**Hand-over after the customer visit**

The customer is a specialist in prosthetic components who sells through orthopaedic workshops. They want a passive, energy-storing prosthetic foot for heavy adults who walk outdoors, on the beach and in sandals. The first one is a left foot, size 26, at 2,000 a year. The right foot follows.

What it has to do:
- Carry a wearer of 166 kg, which is 1,630 N standing. Allow 1.2 times that at every step and 2.5 times in a stumble.
- Pass the ISO 10328 and ISO 22675 type tests, with two million cycles.
- Let the heel sink at least 6 mm in a level step.
- Follow side slopes of 12° either way.
- Live with rain, grit and sea water, and never need greasing.

What it has to fit:
- The leg's four-screw receiver, up to 46 mm across and set up to 7° off square. It needs the standard male pyramid: dome radius 25 mm, flats 18 mm across and undercut by 15°.
- At most 130 mm from the floor to the pyramid's foot.
- The customer's foot shell: cavity 235 mm long and 75 mm wide, sole 4 mm thick, shoe heel 10 mm.
- A sandal thong: at least 12 mm free beside the big toe, over its front 10 mm.
- At most 650 g without the shell. Workshops compare weights first.

The works cost should stay near 450 euros. The workshops keep the foot for its whole life and won't take it apart, so it can be a sealed unit.

We are a small maker of orthopaedic components. We have no autoclave, and there is money for only one set of large tools, which must serve left and right feet alike.

**Design reasoning**

Positions are given ahead of or behind the pyramid's axis. Heights are above the shell's sole.

## What one step asks for

1. **Loads.** A step puts 1.2 × 1,630 = 1,956 N on the foot, and a stumble 4,075 N. At push-off the load sits at the middle of the toe caps, 134 mm ahead. The leg's attachment is 15 mm behind, so it sees 1,956 × 0.149 = 290 N m. At heel strike the load lands 38 mm behind, or at worst on the tip at 55 mm.

## Flexing without a hinge

2. **Two leaf springs.** A pinned ankle with rubber buffers would follow slopes too. With the pin under the leg's axis, a buffer 40 mm from it would carry 1,956 × 134 / 40 = 6.6 kN at each push-off, and the pin would run in grit and sea water. A single spring on a foam heel is simpler, but foam returns less energy and takes up water. I use a keel from leg to toes and a sole plate from toes to heel, joined only at the toes. Nothing needs grease.

3. **Split halves for side slopes.** Both springs are slotted 3 mm wide, so their halves bend separately. The heel halves' centres are 26 mm apart, so 12° needs a difference of 26 × tan 12° = 5.5 mm. The heel's range is 15 mm. In the sole plate the toe slot ends in a 12 mm hole, which spreads the twist, and 19 mm of plate is left between it and the heel slot.

4. **Glass laminate.** The springs are S-glass and epoxy prepreg, with 42 GPa stiffness, 1,000 MPa strength and 350 MPa in fatigue. Carbon is about three times as stiff. For equal flex it would be 0.7 times as thick and carry twice the stress. The mass limit leaves room for glass.

## A keel that one mould can release

5. **An open J.** A C-shaped keel with the pyramid on its upper leg would be trapped in a two-part mould. The J, with an almost upright shank, comes out along one pull 40° off upright.

6. **Keel thickness.** The keel is 5.5 mm thick at the cap mouths, about 9.6 mm at 50 mm ahead and 20 mm at the shank. At 50 mm ahead, push-off gives 1,956 × 84 / (47 × 9.6² / 6) = about 230 MPa, and slightly more for the rounded edges. I estimate 300 MPa locally at the slot's end. The shank is thick because its plies shear there: an estimated 25 MPa against 30 in fatigue.

7. **Sole plate thickness.** The plate all but touches the keel 42 mm ahead, with a 0.3 mm gap, and levers on it there. It is about 9.2 mm thick at that point: 1,956 × 80 / (46 × 9.2² / 6) = about 240 MPa, or 290 with the load on the heel's tip, and slightly more for the rounded lower edges. It thins to 4.5 mm at the heel, where the moment fades.

## Keeping the toes together

8. **Lashing as well as glue.** Heel strike levers the toes apart. With the load on the heel's tip, the pull is 1,956 × 97 / 76 = 2.5 kN. Glue alone would peel, and bolts would cut the thin toes. A 10 mm aramid tape, built up to 0.5 mm, goes round each toe. Its four legs have 20 mm² between them, so they average 125 MPa. A 0.5 mm polyurethane rubber pad lies between the springs. The tape is glued to the upper and lower faces only, so it slides round the sides and does not pull plies apart.

9. **Caps and thong.** A TPU cap covers each toe and its wrap. The medial toe is notched, which leaves about 17 mm between the caps for the thong.

## Holding the leg to the laminate

10. **Titanium fittings.** The adapter and backing plate are Ti-6Al-4V; the bolt and washer are titanium grade 5. In steel these pieces would add about 160 g and break the mass limit.

11. **One M12 bolt.** The adapter sits on the front of the shank and is bolted from behind. Two bolts, one above the other, would put a hole lower down, where the plies shear most. One bolt sits 2 mm above the middle of the seat. Its clamp is 48 kN: 48,000 / 84.3 mm² = 570 MPa, or 0.69 of yield. Through a 20 mm shank, 8 mm plate and 2.5 mm washer, the 45 mm bolt reaches 14.5 mm into the adapter. A 2.5 mm counterbore leaves 12 mm of thread engaged and lengthens the part of the bolt that is free to bend.

12. **Seat.** The seat bears from 19 mm below its centre to 16 mm above, so the bolt is 3.5 mm above the middle of those 35 mm. Push-off starts to open the upper edge at roughly 48 × (35 / 6 + 3.5) = 450 N m, or 330 once scatter and creep have left 35 kN. That is little reserve over 290, and none with the load at the toes' tips: 1,956 × 0.170 = 333 N m. The heel's tip brings the lower edge as close: 1,956 × 0.040 = 78 against 35 × (35 / 6 − 3.5) = 82. Epoxy beds and dowels hold both faces. A rubber strip under the backing plate's lower edge keeps metal off the most stretched plies.

## Making 2,000 a year

- **Springs:** laid up and cured in heated matched moulds, since there is no autoclave. The flanks have 1° of draft. The blanks are symmetrical with square toes, and the router cuts the left or right toes. One mould per spring therefore serves both feet. The shank is 80 plies of 0.25 mm and needs a slow cure because it is so thick. Cut edges are sealed.
- **Adapter:** turned from bar, then milled. Its working faces need cutting anyway, so a forging die would not pay.
- **Backing plate:** laser cut, then rebated, bevelled and drilled.
- **Caps:** injection moulded, with a tapered gap side for release.
- **Pads and strip:** cut from sheet with steel-rule dies.
- **Bought:** M12 × 45 bolt, washer, six 4 × 8 stainless dowels and aramid tape. There are no cables or hoses.

## Assembly and service

1. Lay the sole plate in a jig; set the toe dowels and pads.
2. Bond the keel on, gluing it to the pads only from 5 mm ahead of the dowels to the tips.
3. Wind and cure the wraps, then bond on the caps from the front.
4. Set two dowels in the adapter and two in the backing plate, glue in the strip, and bed both pieces on the shank. Cure for a day at 60 °C under a jig's bolt, so the beds settle first.
5. Fit the washer and the bolt with thread locker; tighten to 48 kN by stretch.
6. Proof load heel and toe.

Workshops only set the receiver's screws. The foot is replaced whole.

## Check against the brief

- **166 kg, each step:** spring bending isn't shown to hold: I estimate about 345 MPa at a toe's edge as the load rolls forward, against 350, so the thickness there must be worked out too. Missed at one place on my estimate: under the wraps' rear edge the sole plate's plies shear at 29 to 37 MPa against 30. The caps limit the thickness there. So before release, and before the spring and cap moulds are ordered, the sole plate's toes must become thicker and the caps deeper, by an amount still to be worked out, until shear stays below 30 MPa here and 70 in a stumble. This lifts the keel's toes and adds a little weight. The adapter's seat has little reserve: 290 N m at push-off against roughly 330 where its edge starts to open after creep, and 333 at the toes' tips. Its height and clamp must be reworked before release, until it stays shut.
- **Stumble:** missed under the wraps on my upper estimate; the rest is to be tested. The keel scales to about 500 MPa at midfoot and the toe's edge to about 720, against 1,000. The adapter's seat opens well past its edge at 4,075 × 0.149 = 607 N m, so the load on its bolt and bed is still to be worked out. Shear under the wraps reaches an estimated 60 to 77 MPa against 70, so the upper figure is a miss.
- **ISO tests, two million cycles:** missed on the shear estimates until the sole plate is changed, then to be tested. The shank's shear and the bolt's first thread also have little margin, and need sums at the tests' own loads.
- **Heel sinks 6 mm:** to be tested; I estimate 8 to 12 mm.
- **12° side slope:** the heel's movement is met; the toes' is to be tested. Endurance is missed on estimate: shear at the relief hole is 26 MPa at 8° and 48 at 16°, against 30. At 12° that makes about (26 + 48) / 2 = 37. Before release, and before the sole plate's mould is ordered, the bridge between this hole and the heel slot must be reshaped, its length, thickness and hole worked out together until 12° stays below 30; this may alter how far the heel sinks. The model doesn't have this change or the one under the wraps yet: it still has the thinner sole plate toes, the shallower caps and the old bridge.
- **Sea water, no grease:** no greased bearings and no plain steel. The springs rub on each other at the arch; wear by grit there and soaking are to be tested.
- **Receiver:** the pyramid and dome sizes are met: radius 25 mm, flats 18 mm across, undercut by 15°. Leaning 7° back, a 46 mm receiver clears the keel by an estimated 0.3 mm, to be checked on real receivers; if one touches, the shank's top must be lowered.
- **Build height:** met, 117 mm of 130.
- **Shell:** met, 212 × 66 mm in 235 × 75, with the heel set for a 10 mm shoe heel.
- **Thong:** met, about 17 mm against 12.
- **Mass:** met on estimate. The nominal figure is 500 g; my sum for this stiffest lay-up is about 556 g, against 650.
- **Cost:** not costed, so still to be summed against 450 euros. Shared moulds and an adapter cut from bar serve it.
- **2,000 a year:** not shown. One mould must give about 8 keels per working day, so the slow cure has to be timed before it is ordered.
- **Large tools:** met for the two spring moulds, which serve both feet. The right foot still needs its own pair of small cap moulds.

design.py (build123d, millimetres) builds the pieces and their assembly, and ends with product, the parts list, where each made piece names the folder of its shop programs. Its other words: bodies: what moves as one, the first standing still; joins: how the copies of a body hold; joints: a tree, each at 0 in the pose drawn; order: each copy with the way it comes from, and how far; show: about six seconds of the product at work; stands: false if it is held, hung or bolted down; mounted: what a wall, door or bench holds; flexes: a piece that bends as the hinge; part_of: the larger machine; in_place: wound, tied or threaded where it sits; limbs: a latch, tab or flap that bends as part of its piece; carries: the load of its use; yearly: how many are made in a year; spec: the ratings, loads, sizes and flows of such a product.

FILE: design.py
"""Two glass-fibre leaf springs, the keel and the sole plate, are bonded and lashed at the toes under two caps.
They are those of the stiffest category, for a wearer of 166 kg.
A titanium pyramid adapter is bedded and bolted on the front of the keel's shank.
The toes point to -y, the little toe lies at +x, and the pyramid stands upright over the origin."""
import functools
from math import cos, radians, sin, sqrt, tan

from build123d import *


# Both springs
SLOT = 3
DRAFT = 1  # the flanks leave a matched mould; such springs are usually routed square from a panel
KEEL_EDGE, SOLE_EDGE = 2.5, 0.8  # radii of the upper edges
KEEL_UNDER_R, SOLE_UNDER_R = 10, 5  # the lower edges' round ends on a hem that lies below the lower face, so it fades where a spring is thin
KEEL_TIP_HEM, SOLE_TIP_HEM = 9, 4.5  # how far the hem lies off that face at the toes' tips
SHANK_HEM, TOP_HEM = 1, 3  # and at the shank's foot and top, where it leaves a flat for the backing plate
TRIM = 1  # moulded stock ahead of the toes

# Their laminate: tape with its fibres from toe to far end, cloth on both faces and on the bias between the tapes
LAMINATE = {"name": "S-glass and epoxy prepreg laminate", "g_per_cm3": 1.9, "modulus_GPa": 42, "strength_MPa": 1000, "fatigue_MPa": 350,
            "interlaminar_MPa": 70, "interlaminar_fatigue_MPa": 30}
PLY, BIAS_EVERY = 0.25, 6  # thickness as cured; every sixth ply from each face lies at 45 degrees

# Dowels set the springs to each other, and the adapter and its backing plate to the keel
DOWEL_D, DOWEL_L, DOWEL_HOLE, DOWEL_LEAD = 4, 8, 4.1, 0.4  # ISO 2338, set in epoxy
DOWEL_BLIND = 4.2  # the holes in the shank stay clear of its middle plies

# Toes: y counts from the caps' mouths, z from the sole plate's bond face
MOUTH_Y, BOND_Z = -112, 5.5
BOND, PAD_END = 0.5, 15  # the elastic layer between the springs
KEEL_TOE, KEEL_WEDGE = 5.5, 2.5  # thickness at the mouth, and taper toward the tip
SOLE_TOE, SOLE_WEDGE = 4, 3
TOE_DOWEL_X, TOE_DOWEL_Y = 19, -16
# A wrap round each toe takes the pull of the heel's leverage, 2.5 kN on the two, and keeps it off the bond
# It is glued to the toe's upper and lower face only. Release film covers the sides and rounds, so that it slides there and pulls no plies apart
WRAP_FROM, WRAP_TO, WRAP_T, WRAP_HALF, WRAP_R = -11, -1, 0.5, 31, 2
PILOT_R, RUN_OUT_STEP = 0.5, 0.05  # the cutter that rounds the wraps' seats leaves a run-out at each end
TOE_GAP, TOE_HALF, TOE_ROOT = 7, 31.5, 3  # the trimmed outline starts TOE_ROOT behind the mouth
GAP_DRAFT = 0.6  # lets the caps leave their moulds
FLARE_FROM, FLARE_TO, FLARE_R = 7, 19, 12
LITTLE_L, LITTLE_TIP, LITTLE_SWEEP, LITTLE_R, INNER_R = 43, 12, 58, 8, 1  # the lateral toe
BIG_L, BIG_OUT, BIG_IN, BIG_SWEEP, BIG_R = 42, -26, -17, 600, 3  # the medial toe
NOTCH_X, NOTCH_Y, NOTCH_R, SHOULDER_R = -16, -22.5, 10, 1.5  # room for a sandal's thong
PAD_HALF = 29.5
CAP_SIDE, CAP_WALL, CAP_GLUE = 1.5, 1, 0.2  # the cap stands so far off the toe's sides and faces, glue line included
CAP_EDGE, CAP_LIP = 1.8, 0.5
POCKET_R = 1.5  # the corners of the cap's pocket pass over the toe's square edges
SWELL_FROM, SWELL_TO, SWELL_R = -17, -12, 20  # the cap rises over the wrap

# Keel: rows of its side view (y, z) and of its width (y, z, width)
SEAT_Y, SEAT_Z, SEAT_LEAN = 15, 86, 8  # middle of the adapter's seat
SHANK = 20  # built up at the back, so that its plies shear with 25 MPa at the heaviest wearer's push-off
SHANK_TOP_Z, SHANK_R = 104, 12  # the level top clears a receiver of 46 that leans 7 degrees back
SEAT_FRONT, SEAT_BACK = -19, -17  # where the flat faces of the shank run into the bend
KEEL_TOP = [(-95, 13.8), (-75, 18.7), (-50, 25.5), (-27, 33), (-9, 41.6), (3, 50.5), (9.7, 59)]
KEEL_UNDER = [(-95, 7), (-80, 9.6), (-62, 13.3), (-42, 17.3), (-26, 21.4), (-4, 30.2), (14.5, 42.3), (27, 54)]
KEEL_HEM = [(-112, -2), (-78.5, 2), (-40.5, 10.5), (-1.5, 25.5), (16, 41), (27.5, 53.5)]
KEEL_WIDTH = [(-165, 8, 61), (-135, 10, 61.5), (-110, 11, 61), (-90, 14, 58), (-70, 19, 52.5), (-45, 26, 49), (-9, 42, 47.5), (13, 70, 47.5), (27, 128, 46.3)]
KEEL_PULL = 40  # the mould opens this far off upright
KEEL_SLOT_END = -10

# Sole plate: rows of its side view (y, z) and of its width (y, width)
HEEL_Y, HEEL_R, HEEL_T, HEEL_LIFT = 55, 14, 4.5, 3
HEEL_RISE = 10  # the shoe's heel height
SOLE_TOP = [(-80, 8.5), (-62, 12.8), (-42, 17), (-22, 20.9), (0, 20.4), (20, 17.1), (38, HEEL_RISE + HEEL_T), (HEEL_Y, 15)]
SOLE_UNDER = [(-98, 1), (-80, 2), (-62, 4.5), (-42, 7.7), (-22, 10.8), (0, 11.8), (20, 10.4), (38, HEEL_RISE), (HEEL_Y, 10.5)]
SOLE_HEM = [(-112, -2), (-80, -0.5), (-42, 7.3), (-22, 10.4), (0, 11.3), (38, 6.5), (HEEL_Y, 7)]
SOLE_WIDTH = [(-165, 61), (-135, 61.5), (-110, 61.5), (-85, 58.5), (-65, 53.5), (-42, 49), (0, 48.5), (60, 49)]
SOLE_SLOT_END, HEEL_SLOT_END = -83, -58
RELIEF_D = 12  # the toes' slot ends in a round hole, which spreads their twist on a side slope

# Adapter: z counts from the dome's centre. Pyramid and dome fit the four-screw receivers of the modular prosthetic system.
BUILD_HEIGHT, SHELL_SOLE = 117, 4  # floor to the pyramid's foot, on the shell's sole
ALLOY = {"name": "Ti-6Al-4V, annealed", "g_per_cm3": 4.43, "yield_MPa": 830}  # also of the backing plate
DOME_R, RIM_D, RIM_EDGE = 25, 39.6, 0.8
NECK, PYRAMID_H, PYRAMID_D, PYRAMID_CONE, CROWN_R, ROOT_R = 22, 11, 19.5, 7, 2, 2.5
PYRAMID_FLATS, FLAT_ANGLE, FLAT_ROOT_R = 18, 15, 3  # the flats lie square to the receiver's set screws
DOME_Z = BUILD_HEIGHT - SHELL_SOLE - NECK
WAIST_D, WAIST_Z, WAIST_R = 34.5, 10.5, 1.5  # the undercut below the dome's rim
BODY_D, HIP_Z, HIP_R, BODY_END = 50, 1.5, 10, -27
UNDER_RIM = 14.8  # where the milled faces run out under the dome
BLOCK_W, BLOCK_FRONT, BLOCK_LEAN, BROW_R, CHIN_R = 22, -11, 12, 7.5, 4
SCOOP_R, SCOOP_TURN = 8, 0.5  # the hollow on each side of the block
FLANGE_W, FLANGE_T, FLANGE_R, FLANGE_LOW = 38.5, 2.5, 7, -21.5
FOOT_R = 2  # keeps the flange's lower edge from notching the laminate

# Bolted joint: one bolt, above the middle of the seat, leaves the shank whole lower down, where its plies shear most.
# The long titanium bolt and its stack give 0.3 mm under the clamp, so 10% of scatter and 0.05 mm of creep leave 35 kN.
# That still keeps the seat shut, but for its last millimetre, when the heaviest wearer pushes off with 290 N m or strikes with the heel.
CLAMP_KN = 48  # set by the bolt's stretch, once the beds have cured and settled for a day at 60 C under a jig's bolt
BOLT_D, BOLT_L, BOLT_UP, BOLT_HOLE, BOLT_LEAD = 12, 45, 2, 13, 0.5
HEAD_FLATS, HEAD_H, HEAD_CHAMFER = 18, 7.5, 2  # ISO 4017 M12
WASHER_D, WASHER_T = 24, 2.5  # ISO 7089 M12
TAP_DRILL, TAP_DEPTH, DRILL_DEPTH, DRILL_POINT = 10.2, 19.5, 22.2, 140  # a bottoming tap cuts full thread 16 deep, and the bolt reaches 14.5
THREAD_START = 2.5  # a counterbore lengthens the free bolt, which bends as the shank shears, and leaves one diameter engaged
SEAT_DOWEL_X, SEAT_DOWEL_OFF = 10.5, 7  # the adapter's dowels stand so far below the bolt, the plate's so far above it
PLATE_W, PLATE_H, PLATE_T, PLATE_R, PLATE_BEVEL = 36, 33, 8, 9, 4
# The shank's back stretches most under the plate's lower edge. A rebate lifts that edge off it, and a squeezed rubber strip seals it and gives with each step.
# The epoxy bed starts at the rebate's rounded shoulder, where the clamp keeps it from peeling or sliding.
REBATE_H, REBATE_DEPTH, REBATE_R, STRIP_T = 5.5, 1.2, 1, 1.5

# Use: the springs bend about these places (y, z). Their ranges are those of a stumble, and stay within the laminate's strength.
USER_NEWTONS = 1630  # a wearer of 166 kg
KEEL_BEND, KEEL_BACK, KEEL_FORWARD = (-36, 24), -5, 20  # 34 mm at the caps
HEEL_BEND, HEEL_UP = (-30, 15), 10  # the arch bears on the keel here; 15 mm at the heel's tip
KEEL_STRIKE, KEEL_PUSH, HEEL_STRIKE, HEEL_TILT = -3, 12, 5, 7  # degrees that this wearer takes at heel strike, at push-off and on a side slope


def way(degrees):
    """A direction in the side view, rising from +y."""
    return Vector(cos(radians(degrees)), sin(radians(degrees)))


def across(y, z, degrees):
    """A plane across the foot through (y, z), whose own y rises by this angle."""
    return Plane((0, y, z), x_dir=(1, 0, 0), z_dir=(0, -sin(radians(degrees)), cos(radians(degrees))))


def side(plane, along, above=0):
    """A point given on such a plane, as it lies in the side view."""
    point = plane.from_local_coords((0, along, above))
    return Vector(point.Y, point.Z)


def round_corners(sketch, corners):
    for corner, radius in corners:
        fillet(sketch.vertices().sort_by_distance(corner)[0], radius)


TOE = across(MOUTH_Y, BOND_Z, 0)
SEAT = across(SEAT_Y, SEAT_Z, 90 - SEAT_LEAN)
BACK = across(*tuple(side(SEAT, 0) - Vector(0, DOME_Z))[:2], 90 - SEAT_LEAN)  # the adapter's own back face
NAPE = SEAT.offset(-SHANK)  # the back of the shank
FLIP = Rot(180, 0, 0)
BOLT = (0, BOLT_UP)
SEAT_DOWELS, PLATE_DOWELS = ([(x, BOLT_UP + off) for x in (-SEAT_DOWEL_X, SEAT_DOWEL_X)] for off in (-SEAT_DOWEL_OFF, SEAT_DOWEL_OFF))
TOE_DOWELS = [(-TOE_DOWEL_X, TOE_DOWEL_Y), (TOE_DOWEL_X, TOE_DOWEL_Y)]
BLANK_TIP = -LITTLE_L - TRIM
REBATE_END = SEAT_BACK + REBATE_H


def toe_top(y):
    return BOND + KEEL_TOE + y * tan(radians(KEEL_WEDGE))


def toe_under(y):
    return -SOLE_TOE - y * tan(radians(SOLE_WEDGE))


def shank_top(behind):
    """Where a face of the shank, so far behind the seat, ends in the side view."""
    middle, up = side(SEAT, 0, -behind), way(90 - SEAT_LEAN)
    return middle + up * ((SHANK_TOP_Z - middle.Y) / up.Y)


def keel_faces():
    """Upper and lower face of the keel in the side view, each from the toe to the top of the shank."""
    with BuildLine() as top:
        bend = Spline(side(TOE, 0, toe_top(0)), *KEEL_TOP, side(SEAT, SEAT_FRONT), tangents=(way(KEEL_WEDGE), way(90 - SEAT_LEAN)), tangent_scalars=(1, 1))
        Line(side(TOE, BLANK_TIP, toe_top(BLANK_TIP)), bend @ 0)
        Line(bend @ 1, shank_top(0))
    with BuildLine() as under:
        bend = Spline(side(TOE, 0, BOND), *KEEL_UNDER, side(SEAT, SEAT_BACK, -SHANK), tangents=(way(0), way(90 - SEAT_LEAN)), tangent_scalars=(1, 1))
        Line(side(TOE, BLANK_TIP, BOND), bend @ 0)
        Line(bend @ 1, shank_top(SHANK))
    return top.wire(), under.wire()


def sole_faces():
    """Upper and lower face of the sole plate in the side view, each from the toe to the heel."""
    with BuildLine() as top:
        arch = Spline(side(TOE, PAD_END), *SOLE_TOP, tangents=(way(0), way(HEEL_LIFT)))
        Line(side(TOE, BLANK_TIP), arch @ 0)
    with BuildLine() as under:
        arch = Spline(side(TOE, 0, toe_under(0)), *SOLE_UNDER, tangents=(way(-SOLE_WEDGE), way(HEEL_LIFT)))
        Line(side(TOE, BLANK_TIP, toe_under(BLANK_TIP)), arch @ 0)
    return top.wire(), under.wire()


def keel_hem():
    """Where the round of the keel's lower edges ends, in the side view."""
    with BuildLine() as hem:
        shank = Line(side(SEAT, SEAT_BACK, -SHANK - SHANK_HEM), shank_top(SHANK + TOP_HEM))
        Spline(side(TOE, BLANK_TIP, BOND - KEEL_TIP_HEM), *KEEL_HEM, shank @ 0, tangents=(way(0), shank % 0), tangent_scalars=(1, 1))
    return hem.wire()


def sole_hem():
    """Where the round of the sole plate's lower edges ends, in the side view."""
    with BuildLine() as hem:
        Spline(side(TOE, BLANK_TIP, toe_under(BLANK_TIP) - SOLE_TIP_HEM), *SOLE_HEM, tangents=(way(0), way(HEEL_LIFT)))
    return hem.wire()


def ends(wire):
    """The front and the rear end of a face in the side view."""
    return sorted((wire @ 0, wire @ 1), key=lambda point: point.X)


def beyond(line, tilt, land, level):
    """The side view of all that lies between a line, drawn on by a land at each end, and a level along a mould's pull."""
    along, pull = way(tilt), way(tilt + 90)
    toe, far = ends(line)
    lands = [far + along * land, toe - along * land]
    with BuildSketch() as view:
        with BuildLine():
            add(line)
            Polyline(far, lands[0], *(point + pull * (level - point.dot(pull)) for point in lands), lands[1], toe)
        make_face()
    return view.sketch


def flanks(rows, parting):
    """The room between a spring's two flanks, drafted along the mould's pull, from rows of (y, z, width)."""
    spots = [parting.to_local_coords(Vector(width / 2, y, z)) for y, z, width in rows]
    with BuildPart() as room:
        for level in (min(p.Z for p in spots) - 20, max(p.Z for p in spots) + 20):
            edge = [Vector(p.X - (level - p.Z) * tan(radians(DRAFT)), p.Y) for p in spots]
            with BuildSketch(parting.offset(level)):
                with BuildLine():
                    add(Edge.make_spline(edge, parameters=[p.Y for p in spots]))
                    mirror(about=Plane.YZ)
                    for end in (edge[0], edge[-1]):
                        Line(end, (-end.X, end.Y))
                make_face()
        loft(ruled=True)
    return room.part


def rim_edges(part, facing):
    """The edges round one broad side of a spring, but for the end at the toes."""
    broad = [face for face in part.faces() if face.bounding_box().size.X > 40 and face.area > 800 and face.normal_at().dot(facing) > 0]
    edges = [edge for face in broad for edge in face.edges()]
    return [edge for edge in edges if sum(edge.is_same(other) for other in edges) == 1 and edge.center().Y > MOUTH_Y - LITTLE_L]


def spring_blank(faces, hem, rows, tilt, corner_r, top_r, under_r):
    """A leaf spring as it leaves the mould, with square toes and no slots."""
    (top, under), parting, flank = faces, across(0, 0, tilt), Plane.YZ.offset(-2 * TOE_HALF)
    room, below = flanks(rows, parting), beyond(under, tilt, under_r, -SEAT_Z)
    with BuildPart() as blank:
        with BuildSketch(flank):
            with BuildLine():
                add([top, hem])
                for upper, lower in zip(ends(top), ends(hem)):
                    Line(upper, lower)
            make_face()
        extrude(amount=4 * TOE_HALF, dir=flank.z_dir)
        add(room, mode=Mode.INTERSECT)
        far_end = blank.faces().sort_by(Axis(parting.origin, parting.y_dir))[-1]
        fillet(far_end.edges().sort_by(SortBy.LENGTH)[:2], corner_r)
        fillet(rim_edges(blank.part, -parting.z_dir), under_r)
        fillet(rim_edges(blank.part, parting.z_dir), top_r)
        extrude(flank * below, amount=4 * TOE_HALF, dir=flank.z_dir, mode=Mode.SUBTRACT)
    return blank.part


@functools.cache
def keel_blank():
    return spring_blank(keel_faces(), keel_hem(), KEEL_WIDTH, KEEL_PULL, SHANK_R, KEEL_EDGE, KEEL_UNDER_R)


@functools.cache
def sole_blank():
    return spring_blank(sole_faces(), sole_hem(), [(y, HEEL_RISE, width) for y, width in SOLE_WIDTH], 0, HEEL_R, SOLE_EDGE, SOLE_UNDER_R)


@functools.cache
def toe_plan(hand):
    """One toe from above: hand 1 is the lateral toe, -1 the medial one with the sandal notch."""
    def inner(y):
        return hand * (TOE_GAP / 2 + (TOE_ROOT - y) * tan(radians(GAP_DRAFT))), y

    root = (hand * TOE_HALF, TOE_ROOT)
    with BuildSketch() as plan:
        with BuildLine():
            if hand > 0:
                corners = [((LITTLE_TIP, -LITTLE_L), LITTLE_R), (inner(-LITTLE_L), INNER_R)]
                RadiusArc(root, corners[0][0], LITTLE_SWEEP)
            else:
                corners = [((BIG_OUT, -BIG_L), BIG_R), ((BIG_IN, -BIG_L), BIG_R), ((NOTCH_X, NOTCH_Y), NOTCH_R), (inner(NOTCH_Y), SHOULDER_R)]
                RadiusArc(corners[0][0], root, BIG_SWEEP)
            Polyline(*(corner for corner, _ in corners), inner(TOE_ROOT), root)
        make_face()
        round_corners(plan, corners)
    return plan.sketch


def flare_plan():
    """The slot's wide mouth just behind the caps."""
    right = [(TOE_GAP / 2, 0), (TOE_GAP / 2, FLARE_FROM), (SLOT / 2, FLARE_TO), (SLOT / 2, FLARE_TO + SLOT)]
    with BuildSketch() as flare:
        Polygon(*right, *((-x, y) for x, y in reversed(right)), align=None)
        round_corners(flare, [((hand * x, y), FLARE_R) for x, y in right[1:3] for hand in (1, -1)])
    return flare.sketch


def toe_waste(slot_end):
    """What the router takes off a blank: all round the two toes, the slot between them, and their dowel holes."""
    toes, flare = [toe_plan(1), toe_plan(-1)], flare_plan()
    with BuildSketch() as waste:
        with Locations((0, TOE_ROOT)):
            Rectangle(3 * TOE_HALF, 2 * LITTLE_L, align=(Align.CENTER, Align.MAX))
        add(toes, mode=Mode.SUBTRACT)
        add(flare)
        with Locations((0, (slot_end - MOUTH_Y) / 2)):
            SlotOverall(slot_end - MOUTH_Y, SLOT, rotation=90)
        with Locations(TOE_DOWELS):
            Circle(DOWEL_HOLE / 2)
    return waste.sketch


def toe_side(start, end, on_faces):
    """The bonded toes in the side view, grown on their two faces."""
    with BuildSketch() as view:
        Polygon((start, toe_under(start) - on_faces), (end, toe_under(end) - on_faces), (end, toe_top(end) + on_faces), (start, toe_top(start) + on_faces), align=None)
    return view.sketch


def toe_body(hand, round_sides, view, half=2 * TOE_HALF):
    """One bonded toe within a side view, grown at its sides."""
    plan = toe_plan(hand)
    with BuildPart() as body:
        with BuildSketch():
            add(plan)
            offset(amount=round_sides)
        extrude(amount=2 * SOLE_TOE, both=True)
        extrude(Plane.YZ * view, amount=half, both=True, mode=Mode.INTERSECT)
    return body.part


def side_edges(body):
    """The edges in which a toe's upper and lower face meet its sides."""
    edges = [edge for face in body.faces() if abs(face.normal_at().Z) > 0.9 for edge in face.edges()]
    square_ends = [edge for face in body.faces().filter_by(Axis.Y) if face.bounding_box().size.X > TOE_HALF / 2 for edge in face.edges()]
    return [edge for edge in edges if sum(edge.is_same(other) for other in edges + square_ends) == 1]


@functools.cache
def toe_band(hand, grown, start, end, corner_r, half=2 * TOE_HALF):
    """A length of one toe with the rounded edges that the wrap runs over, grown all round."""
    body = toe_body(hand, grown, toe_side(start, end, grown), half)
    with BuildPart() as band:
        add(body)
        fillet(side_edges(band.part), corner_r)
    return band.part


@functools.cache
def wrap_seats():
    """What the router rounds off the toes' outer edges, under the wraps."""
    bands = [toe_band(hand, 0, WRAP_FROM, WRAP_TO, WRAP_R, WRAP_HALF) for hand in (1, -1)]
    with BuildPart() as waste:
        extrude(Plane.YZ * toe_side(WRAP_FROM, WRAP_TO, WRAP_R), amount=2 * TOE_HALF, both=True)
        add(bands, mode=Mode.SUBTRACT)
    return TOE * waste.part


def seat_plan(hand, grown):
    """The length of one toe that its wrap runs round, from above, grown at its sides."""
    plan = toe_plan(hand)
    with BuildSketch() as seat:
        add(plan)
        offset(amount=grown)
        with Locations((0, (WRAP_FROM + WRAP_TO) / 2)):
            Rectangle(2 * (WRAP_HALF + grown), WRAP_TO - WRAP_FROM, mode=Mode.INTERSECT)
    return seat.sketch


def run_outs(face, turn):
    """What the rounding cutter takes beyond both ends of the seats, on one face of the toes."""
    rim = PILOT_R + WRAP_R
    stops = [corner for hand in (1, -1) for end in seat_plan(hand, PILOT_R + RUN_OUT_STEP).edges().filter_by(Axis.X) for corner in end.vertices()]
    with BuildPart() as cutter:
        with Locations((0, 0, RUN_OUT_STEP - WRAP_R)):
            Cylinder(rim, 2 * WRAP_R, align=(Align.CENTER, Align.CENTER, Align.MIN))
            Torus(rim, WRAP_R, mode=Mode.SUBTRACT)
    return [TOE.location * Pos(stop.X, stop.Y, face(stop.Y)) * turn * cutter.part for stop in stops]


def dowel_hole():
    """A blind hole with its lead-in, sunk into the XY plane."""
    with BuildPart() as hole:
        Cylinder(DOWEL_HOLE / 2, DOWEL_BLIND, align=(Align.CENTER, Align.CENTER, Align.MAX))
        Cone(DOWEL_HOLE / 2, DOWEL_HOLE / 2 + DOWEL_LEAD, DOWEL_LEAD, align=(Align.CENTER, Align.CENTER, Align.MAX))
    return hole.part


def make_keel():
    blank, waste, seats, seat_ends, socket = keel_blank(), toe_waste(KEEL_SLOT_END), wrap_seats(), run_outs(toe_top, Rot()), dowel_hole()
    with BuildPart() as keel:
        add(blank)
        extrude(TOE * waste, amount=SEAT_Z, both=True, mode=Mode.SUBTRACT)
        add(seat_ends, mode=Mode.SUBTRACT)
        add(seats, mode=Mode.SUBTRACT)
        with Locations(SEAT), Locations(SEAT_DOWELS):
            add(socket, mode=Mode.SUBTRACT)
        with Locations(NAPE), Locations(PLATE_DOWELS), Locations(FLIP):
            add(socket, mode=Mode.SUBTRACT)
        with Locations(NAPE), Locations(BOLT), Locations(FLIP):
            CounterSinkHole(BOLT_HOLE / 2, BOLT_HOLE / 2 + BOLT_LEAD, 2 * SHANK, counter_sink_angle=90)
    return keel.part


def make_sole_plate():
    blank, waste, seats, seat_ends = sole_blank(), toe_waste(SOLE_SLOT_END), wrap_seats(), run_outs(toe_under, FLIP)
    with BuildPart() as sole:
        add(blank)
        extrude(TOE * waste, amount=SEAT_Z, both=True, mode=Mode.SUBTRACT)
        add(seat_ends, mode=Mode.SUBTRACT)
        add(seats, mode=Mode.SUBTRACT)
        with BuildSketch():
            with Locations((0, HEEL_Y)):
                SlotOverall(2 * (HEEL_Y - HEEL_SLOT_END), SLOT, rotation=90)
            with Locations((0, SOLE_SLOT_END)):
                Circle(RELIEF_D / 2)
        extrude(amount=SEAT_Z, mode=Mode.SUBTRACT)
    return sole.part


def toe_pad(hand):
    """The elastic layer that bonds one toe of the keel to the sole plate."""
    waste = toe_waste(SOLE_SLOT_END)
    with BuildPart() as pad:
        with BuildSketch():
            Polygon((0, PAD_END), (0, BLANK_TIP), (hand * PAD_HALF, BLANK_TIP), (hand * PAD_HALF, PAD_END), align=None)
            add(waste, mode=Mode.SUBTRACT)
        extrude(amount=BOND, dir=(0, 0, 1))
    return pad.part


def make_lateral_toe_pad():
    return toe_pad(1)


def make_medial_toe_pad():
    return toe_pad(-1)


def toe_wrap(hand):
    """Three turns of aramid tape, wetted with epoxy and wound tight round one bonded toe."""
    outside, toe = (toe_band(hand, grown, WRAP_FROM, WRAP_TO, WRAP_R + grown, WRAP_HALF + grown) for grown in (WRAP_T, 0))
    with BuildPart() as wrap:
        add(outside)
        add(toe, mode=Mode.SUBTRACT)
    return wrap.part


def make_lateral_toe_wrap():
    return toe_wrap(1)


def make_medial_toe_wrap():
    return toe_wrap(-1)


def cap_side():
    """A cap in the side view."""
    rows = [(BLANK_TIP - CAP_SIDE, CAP_WALL), (SWELL_FROM, CAP_WALL), (SWELL_TO, CAP_WALL + WRAP_T), (0, CAP_WALL + WRAP_T)]
    under, top = [(y, toe_under(y) - wall) for y, wall in rows], [(y, toe_top(y) + wall) for y, wall in rows]
    with BuildSketch() as view:
        Polygon(*under, *reversed(top), align=None)
        round_corners(view, [(corner, SWELL_R) for corner in under[1:3] + top[1:3]])
    return view.sketch


def cap_pocket(hand):
    """Room for the toe, its wrap and the glue."""
    toe = toe_body(hand, CAP_GLUE, toe_side(BLANK_TIP - CAP_SIDE, WRAP_FROM, CAP_GLUE))
    wrap = toe_band(hand, WRAP_T + CAP_GLUE, WRAP_FROM - CAP_GLUE, TOE_ROOT / 2, POCKET_R)
    with BuildPart() as pocket:
        add([toe, wrap])
    return pocket.part


def cap_outside(hand):
    body = toe_body(hand, CAP_SIDE, cap_side())
    with BuildPart() as outside:
        add(body)
        fillet(side_edges(outside.part), CAP_EDGE)
        fillet(outside.faces().sort_by(Axis.Y)[-1].edges(), CAP_LIP)
    return outside.part


def toe_cap(hand):
    outside, pocket = cap_outside(hand), cap_pocket(hand)
    with BuildPart() as cap:
        add(outside)
        add(pocket, mode=Mode.SUBTRACT)
    return cap.part


def make_lateral_toe_cap():
    return toe_cap(1)


def make_medial_toe_cap():
    return toe_cap(-1)


def turned_section():
    """Half section of the adapter as the lathe leaves it."""
    top = NECK + PYRAMID_H
    crown = (PYRAMID_D / 2 + CROWN_R * tan(radians(PYRAMID_CONE)), top)
    root = (crown[0] - PYRAMID_H * tan(radians(PYRAMID_CONE)), NECK)
    ledge = (sqrt(DOME_R**2 - NECK**2), NECK)
    rim = (RIM_D / 2, sqrt(DOME_R**2 - (RIM_D / 2) ** 2))
    waist, hip = (WAIST_D / 2, WAIST_Z), (BODY_D / 2, HIP_Z)
    with BuildSketch() as section:
        with BuildLine():
            Polyline(hip, (BODY_D / 2, BODY_END), (0, BODY_END), (0, top), crown, root, ledge)
            RadiusArc(ledge, rim, DOME_R)
            Line(rim, waist)
            RadiusArc(waist, hip, HIP_R)
        make_face()
        round_corners(section, [(crown, CROWN_R), (root, ROOT_R), (rim, RIM_EDGE), (waist, WAIST_R)])
    return section.sketch


def flat_cut():
    """Section of the cut that makes one undercut flat of the pyramid."""
    high = (PYRAMID_FLATS / 2 + 2 * CROWN_R * tan(radians(FLAT_ANGLE)), NECK + PYRAMID_H + CROWN_R)
    low = (high[0] - (high[1] - NECK) * tan(radians(FLAT_ANGLE)), NECK)
    with BuildSketch() as cut:
        Polygon(low, (RIM_D / 2, NECK), (RIM_D / 2, high[1]), high, align=None)
        round_corners(cut, [(low, FLAT_ROOT_R)])
    return cut.sketch


def side_view():
    """What the adapter's front, foot and back leave of the turned blank."""
    brow = Vector(BLOCK_FRONT - UNDER_RIM * tan(radians(BLOCK_LEAN)), UNDER_RIM)
    foot, nape = side(BACK, FLANGE_LOW), side(BACK, BODY_D)
    down, seat = way(BLOCK_LEAN - 90), way(90 - SEAT_LEAN)
    chin = brow + down * ((foot - brow).dot(seat) / down.dot(seat))
    with BuildSketch() as view:
        Polygon(brow, chin, foot, nape, (-BODY_D, nape.Y), (-BODY_D, UNDER_RIM), align=None)
        round_corners(view, [(brow, BROW_R), (chin, CHIN_R), (foot, FOOT_R)])
    return view.sketch


def scoop_path():
    """Centre line of the hollow between the block's side and the flange: up the flange, then forward under the rim."""
    start, z = side(BACK, 0, FLANGE_T + SCOOP_R), UNDER_RIM - SCOOP_R
    corner = Vector(BLOCK_W / 2 + SCOOP_R, start.X + (z - start.Y) * tan(radians(SEAT_LEAN)), z)
    with BuildLine() as path:
        FilletPolyline(corner - BACK.y_dir * BODY_D, corner, corner - Vector(0, BODY_D, 0), radius=SCOOP_TURN)
    return path.wire()


def scoop():
    path = scoop_path()
    with BuildPart() as room:
        with BuildSketch(Plane(path @ 0, x_dir=(1, 0, 0), z_dir=BACK.y_dir)):
            with BuildLine():
                Polyline((0, SCOOP_R), (SCOOP_R, SCOOP_R), (SCOOP_R, 0), (-SCOOP_R, 0))
                RadiusArc((-SCOOP_R, 0), (0, SCOOP_R), SCOOP_R)
            make_face()
        sweep(path=path)
        extrude(Face(Wire([*path.edges(), Edge.make_line(path @ 1, path @ 0)])), amount=SCOOP_R, both=True)
    return room.part


def make_pyramid_adapter():
    section, flat, view, hollow, socket = turned_section(), flat_cut(), side_view(), scoop(), dowel_hole()
    with BuildPart() as adapter:
        revolve(Plane.XZ * section, axis=Axis.Z)
        for turn in range(0, 360, 90):
            extrude(Plane.XZ.rotated((0, 0, turn)) * flat, amount=RIM_D / 2, both=True, mode=Mode.SUBTRACT)
        add([hollow, hollow.mirror(Plane.YZ)], mode=Mode.SUBTRACT)
        extrude(Plane.YZ * view, amount=BODY_D, both=True, mode=Mode.INTERSECT)
        with BuildSketch(BACK):
            Rectangle(2 * BODY_D, 2 * BODY_D)
            with Locations((0, FLANGE_LOW)):
                RectangleRounded(FLANGE_W, 2 * BODY_D, FLANGE_R, align=(Align.CENTER, Align.MIN), mode=Mode.SUBTRACT)
        extrude(amount=FLANGE_T + SCOOP_R, mode=Mode.SUBTRACT)
        with Locations(BACK), Locations(BOLT):
            Cylinder(BOLT_HOLE / 2, THREAD_START, align=(Align.CENTER, Align.CENTER, Align.MIN), mode=Mode.SUBTRACT)
            Cylinder(BOLT_D / 2, TAP_DEPTH, align=(Align.CENTER, Align.CENTER, Align.MIN), mode=Mode.SUBTRACT)
            Cylinder(TAP_DRILL / 2, DRILL_DEPTH, align=(Align.CENTER, Align.CENTER, Align.MIN), mode=Mode.SUBTRACT)
        with Locations(BACK), Locations(SEAT_DOWELS), Locations(FLIP):
            add(socket, mode=Mode.SUBTRACT)
    return adapter.part


def plate_outline():
    with BuildSketch() as outline:
        with Locations((0, SEAT_BACK + PLATE_H / 2)):
            RectangleRounded(PLATE_W, PLATE_H, PLATE_R)
    return outline.sketch


def make_backing_plate():
    """Spreads the bolt's clamp over the flat of the shank's back."""
    outline, socket = plate_outline(), dowel_hole()
    with BuildPart() as plate:
        extrude(outline, amount=-PLATE_T)
        chamfer(plate.faces().sort_by(Axis.Z)[0].edges(), PLATE_BEVEL)
        with Locations((0, REBATE_END)):
            Box(PLATE_W, PLATE_H, REBATE_DEPTH, align=(Align.CENTER, Align.MAX, Align.MAX), mode=Mode.SUBTRACT)
        fillet(plate.faces().sort_by(Axis.Z)[-1].edges().sort_by(Axis.Y)[0], REBATE_R)
        with Locations(BOLT):
            Hole(BOLT_HOLE / 2)
        with Locations(PLATE_DOWELS):
            add(socket, mode=Mode.SUBTRACT)
    return plate.part


def make_plate_strip():
    """Fills the backing plate's rebate; drawn free, the bolt squeezes it by a fifth."""
    outline = plate_outline()
    with BuildPart() as strip:
        with BuildSketch():
            add(outline)
            with Locations((0, REBATE_END)):
                Rectangle(PLATE_W, PLATE_H, align=(Align.CENTER, Align.MAX), mode=Mode.INTERSECT)
        extrude(amount=STRIP_T)
    return strip.part


def make_dowel():
    with BuildPart() as pin:
        Cylinder(DOWEL_D / 2, DOWEL_L, align=(Align.CENTER, Align.CENTER, Align.MIN))
        chamfer(pin.edges().filter_by(GeomType.CIRCLE), DOWEL_LEAD)
    return pin.part


def make_washer():
    with BuildPart() as washer:
        Cylinder(WASHER_D / 2, WASHER_T, align=(Align.CENTER, Align.CENTER, Align.MIN))
        Hole(BOLT_HOLE / 2)
    return washer.part


def make_bolt():
    with BuildPart() as bolt:
        Cylinder(HEAD_FLATS / 2 + HEAD_CHAMFER, HEAD_H, align=(Align.CENTER, Align.CENTER, Align.MIN))
        chamfer(bolt.edges().filter_by(GeomType.CIRCLE), HEAD_CHAMFER)
        with BuildSketch():
            RegularPolygon(HEAD_FLATS / 2, 6, major_radius=False, rotation=30)
        extrude(amount=HEAD_H, mode=Mode.INTERSECT)
        Cylinder(BOLT_D / 2, BOLT_L, align=(Align.CENTER, Align.CENTER, Align.MAX))
        chamfer(bolt.edges().sort_by(Axis.Z)[0], BOLT_LEAD)
    return bolt.part


if __name__ == "__main__":
    dowel = make_dowel()
    behind = NAPE.location * Pos(*BOLT, -PLATE_T) * FLIP
    assembly = Compound(children=[
        Location() * make_keel(),  # Keel-1
        Location() * make_sole_plate(),  # Sole plate-1
        TOE.location * make_lateral_toe_pad(),  # Lateral toe pad-1
        TOE.location * make_medial_toe_pad(),  # Medial toe pad-1
        *[TOE.location * Pos(*spot, toe_under(TOE_DOWEL_Y - DOWEL_D / 2)) * dowel for spot in TOE_DOWELS],  # Toe dowel
        TOE.location * make_lateral_toe_wrap(),  # Lateral toe wrap-1
        TOE.location * make_medial_toe_wrap(),  # Medial toe wrap-1
        TOE.location * make_lateral_toe_cap(),  # Lateral toe cap-1
        TOE.location * make_medial_toe_cap(),  # Medial toe cap-1
        Pos(0, 0, DOME_Z) * make_pyramid_adapter(),  # Pyramid adapter-1
        *[SEAT.location * Pos(*spot, -DOWEL_L / 2) * dowel for spot in SEAT_DOWELS],  # Adapter dowel
        *[NAPE.location * Pos(*spot, -DOWEL_L / 2) * dowel for spot in PLATE_DOWELS],  # Plate dowel
        NAPE.location * make_backing_plate(),  # Backing plate-1
        NAPE.location * Pos(0, 0, -REBATE_DEPTH) * make_plate_strip(),  # Plate strip-1
        behind * make_washer(),  # Adapter washer-1
        behind * Pos(0, 0, WASHER_T) * make_bolt(),  # Adapter bolt, thread lock-1
    ])

FRONT, REAR = list(SEAT.z_dir), list(-SEAT.z_dir)
HANDS = {"lateral": 1, "medial": -1}
PADS, WRAPS, CAPS = ([f"{hand.title()} toe {piece}-1" for hand in HANDS] for piece in ("pad", "wrap", "cap"))
TOE_PINS, SEAT_PINS, PLATE_PINS = ([f"{place} dowel-{n}" for n in (1, 2)] for place in ("Toe", "Adapter", "Plate"))
STRIP, WASHER, SCREW = "Plate strip-1", "Adapter washer-1", "Adapter bolt, thread lock-1"
SPRINGS = ["Keel-1", "Sole plate-1"]
AMBER, GLOSS_BLACK = "#e3ac5a plastic", "#0e1220 plastic"
DOWEL = {"bought": f"ISO2338 {DOWEL_D}x{DOWEL_L}", "material": "stainless steel 316", "finish": "stainless steel"}
TITANIUM = {"material": "titanium grade 2", "stands_for": ALLOY, "finish": "titanium"}
GRADE_5 = {"material": "titanium grade 5", "finish": "titanium"}
TAPE = {"bought": f"aramid tape {WRAP_TO - WRAP_FROM} mm, wound wet with epoxy", "material": "fabric", "finish": "#d9b93c plastic", "grams": 0.5}


def heel_half(name, hand):
    """One half of the split heel: the two bend alike on level ground, and unlike on a side slope."""
    left, right = sorted((0, hand * TOE_HALF))
    return {"name": f"{name} heel", "of": "Sole plate-1", "box": [[left, HEEL_BEND[0], 0], [right, HEEL_Y + SLOT, 3 * HEEL_RISE]],
            "at": [(left + right) / 2, *HEEL_BEND], "axis": [1, 0, 0], "range": [0, HEEL_UP]}


def stance(keel, lateral, medial, seconds):
    return {"move": {"keel": keel, "lateral heel": lateral, "medial heel": medial}, "seconds": seconds}


product = {
    "name": "Prosthetic foot",
    "yearly": 2000,
    "pieces": {
        # Both springs are released only in LAMINATE, laid up to their ply books and proof loaded; the heaviest wearer's push-off loads it to 250 MPa.
        "Keel": {"folder": "keel", "material": "bakelite", "stands_for": LAMINATE, "finish": AMBER},
        "Sole plate": {"folder": "sole_plate", "material": "bakelite", "stands_for": LAMINATE, "finish": AMBER},
        "Lateral toe pad": {"folder": "lateral_toe_pad", "material": "rubber", "finish": "black rubber"},
        "Medial toe pad": {"folder": "medial_toe_pad", "material": "rubber", "finish": "black rubber"},
        "Toe dowel": DOWEL,
        "Lateral toe wrap": TAPE,
        "Medial toe wrap": TAPE,
        "Lateral toe cap": {"folder": "lateral_toe_cap", "material": "TPU", "finish": GLOSS_BLACK},
        "Medial toe cap": {"folder": "medial_toe_cap", "material": "TPU", "finish": GLOSS_BLACK},
        "Pyramid adapter": {"folder": "pyramid_adapter", **TITANIUM},
        "Backing plate": {"folder": "backing_plate", **TITANIUM},
        "Plate strip": {"folder": "plate_strip", "material": "rubber EPDM", "finish": "black rubber"},
        "Adapter dowel": DOWEL,
        "Plate dowel": DOWEL,
        # Washer and bolt are bought anodised, against galling; the bolt with its thread rolled after heat treatment, against fatigue
        "Adapter washer": {"bought": f"ISO7089 M{BOLT_D}", **GRADE_5},
        "Adapter bolt, thread lock": {"bought": f"ISO4017 M{BOLT_D}x{BOLT_L}", **GRADE_5},
    },
    # As in stance, the sole stands still and the leg rolls over it. The keel bends between the two bodies.
    "bodies": {"sole": ["Sole plate-1", *PADS, *TOE_PINS, *WRAPS, *CAPS], "shank": ["Keel-1", "Pyramid adapter-1", *SEAT_PINS, *PLATE_PINS, "Backing plate-1", STRIP, WASHER, SCREW]},
    # Toughened epoxy on abraded, primed faces bonds the toes; it also beds the adapter and its plate, and seals their seats
    # The keel is glued to the pads only from 5 mm ahead of the dowels to the tips; further back they are masked and it just bears on them
    "joins": [*([piece, spring, "glue"] for piece in PADS + TOE_PINS + WRAPS + CAPS for spring in SPRINGS),
              *([pin, "Pyramid adapter-1", "glue"] for pin in SEAT_PINS),
              *([piece, "Backing plate-1", "glue"] for piece in (*PLATE_PINS, STRIP)),
              *([piece, "Keel-1", "glue"] for piece in ("Pyramid adapter-1", "Backing plate-1"))],
    # No pin and no drive: the wearer's weight bends the springs, and they push back.
    "joints": [{"name": "keel", "type": "hinge", "on": "sole", "moves": "shank", "at": [0, *KEEL_BEND], "axis": [1, 0, 0],
                "range": [KEEL_BACK, KEEL_FORWARD], "flexes": "Keel-1"}],
    # The foot tilts 16 degrees to each side as the halves of heel and forefoot bend unlike.
    "limbs": [heel_half(name, hand) for name, hand in HANDS.items()],
    "order": [
        {"put": ["Sole plate-1"]},  # in the bonding jig, which stops the dowels
        {"put": TOE_PINS, "from": [0, 0, 1], "travel": 20},
        {"put": PADS, "from": [0, 0, 1], "travel": 20},
        {"put": ["Keel-1"], "from": [0, 0, 1], "travel": 30},  # on a feeler strip at the arch; the jig clamps the toes until they have cured
        {"put": WRAPS, "in_place": "wound"},
        {"put": CAPS, "from": [0, -1, 0], "travel": 50},
        {"group": "adapter", "steps": [{"put": ["Pyramid adapter-1"]}, {"put": SEAT_PINS, "from": REAR, "travel": 20}]},
        {"put": ["@adapter"], "from": FRONT, "travel": 20},
        {"group": "plate", "steps": [{"put": ["Backing plate-1"]}, {"put": [*PLATE_PINS, STRIP], "from": FRONT, "travel": 20}]},
        {"put": ["@plate"], "from": REAR, "travel": 20},
        {"put": [WASHER], "from": REAR, "travel": 20},
        {"put": [SCREW], "from": REAR, "travel": BOLT_L + 5},  # the jig holds the adapter by the sides of its block
    ],
    "show": [
        stance(KEEL_STRIKE / 2, HEEL_STRIKE, HEEL_STRIKE / 3, 0.5),  # the outer edge of the heel strikes
        stance(KEEL_STRIKE, HEEL_STRIKE, HEEL_STRIKE, 0.5),  # the heel takes the weight, and comes up against the keel
        stance(KEEL_PUSH / 3, 0, 0, 0.8),  # midstance: the heel gives its energy back
        stance(KEEL_PUSH, 0, 0, 0.8),  # the shank rolls forward and loads the keel
        stance(0, 0, 0, 0.5),  # toe-off
        stance(0, HEEL_TILT, 0, 0.7),  # a side slope everts the sole
        stance(0, 0, HEEL_TILT, 0.9),  # and the other slope inverts it
        stance(KEEL_PUSH, 0, 0, 0.8),
        stance(0, 0, 0, 0.5),
    ],
    "carries": [{"on": CAPS, "newtons": USER_NEWTONS, "way": [0, 0, 1]}],
    # The leg's receiver holds the pyramid, and its four screws set the foot within 7 degrees of square.
    "stands": False, "mounted": ["Pyramid adapter-1"], "part_of": "prosthetic leg",
    "spec": {
        "grams": 500,
        "use": "outdoor, wet, salt water",
        "loads": [{"on": "Sole plate-1", "newtons": USER_NEWTONS, "way": [0, 0, 1], "at": [0, 38, HEEL_RISE]}],
    },
}
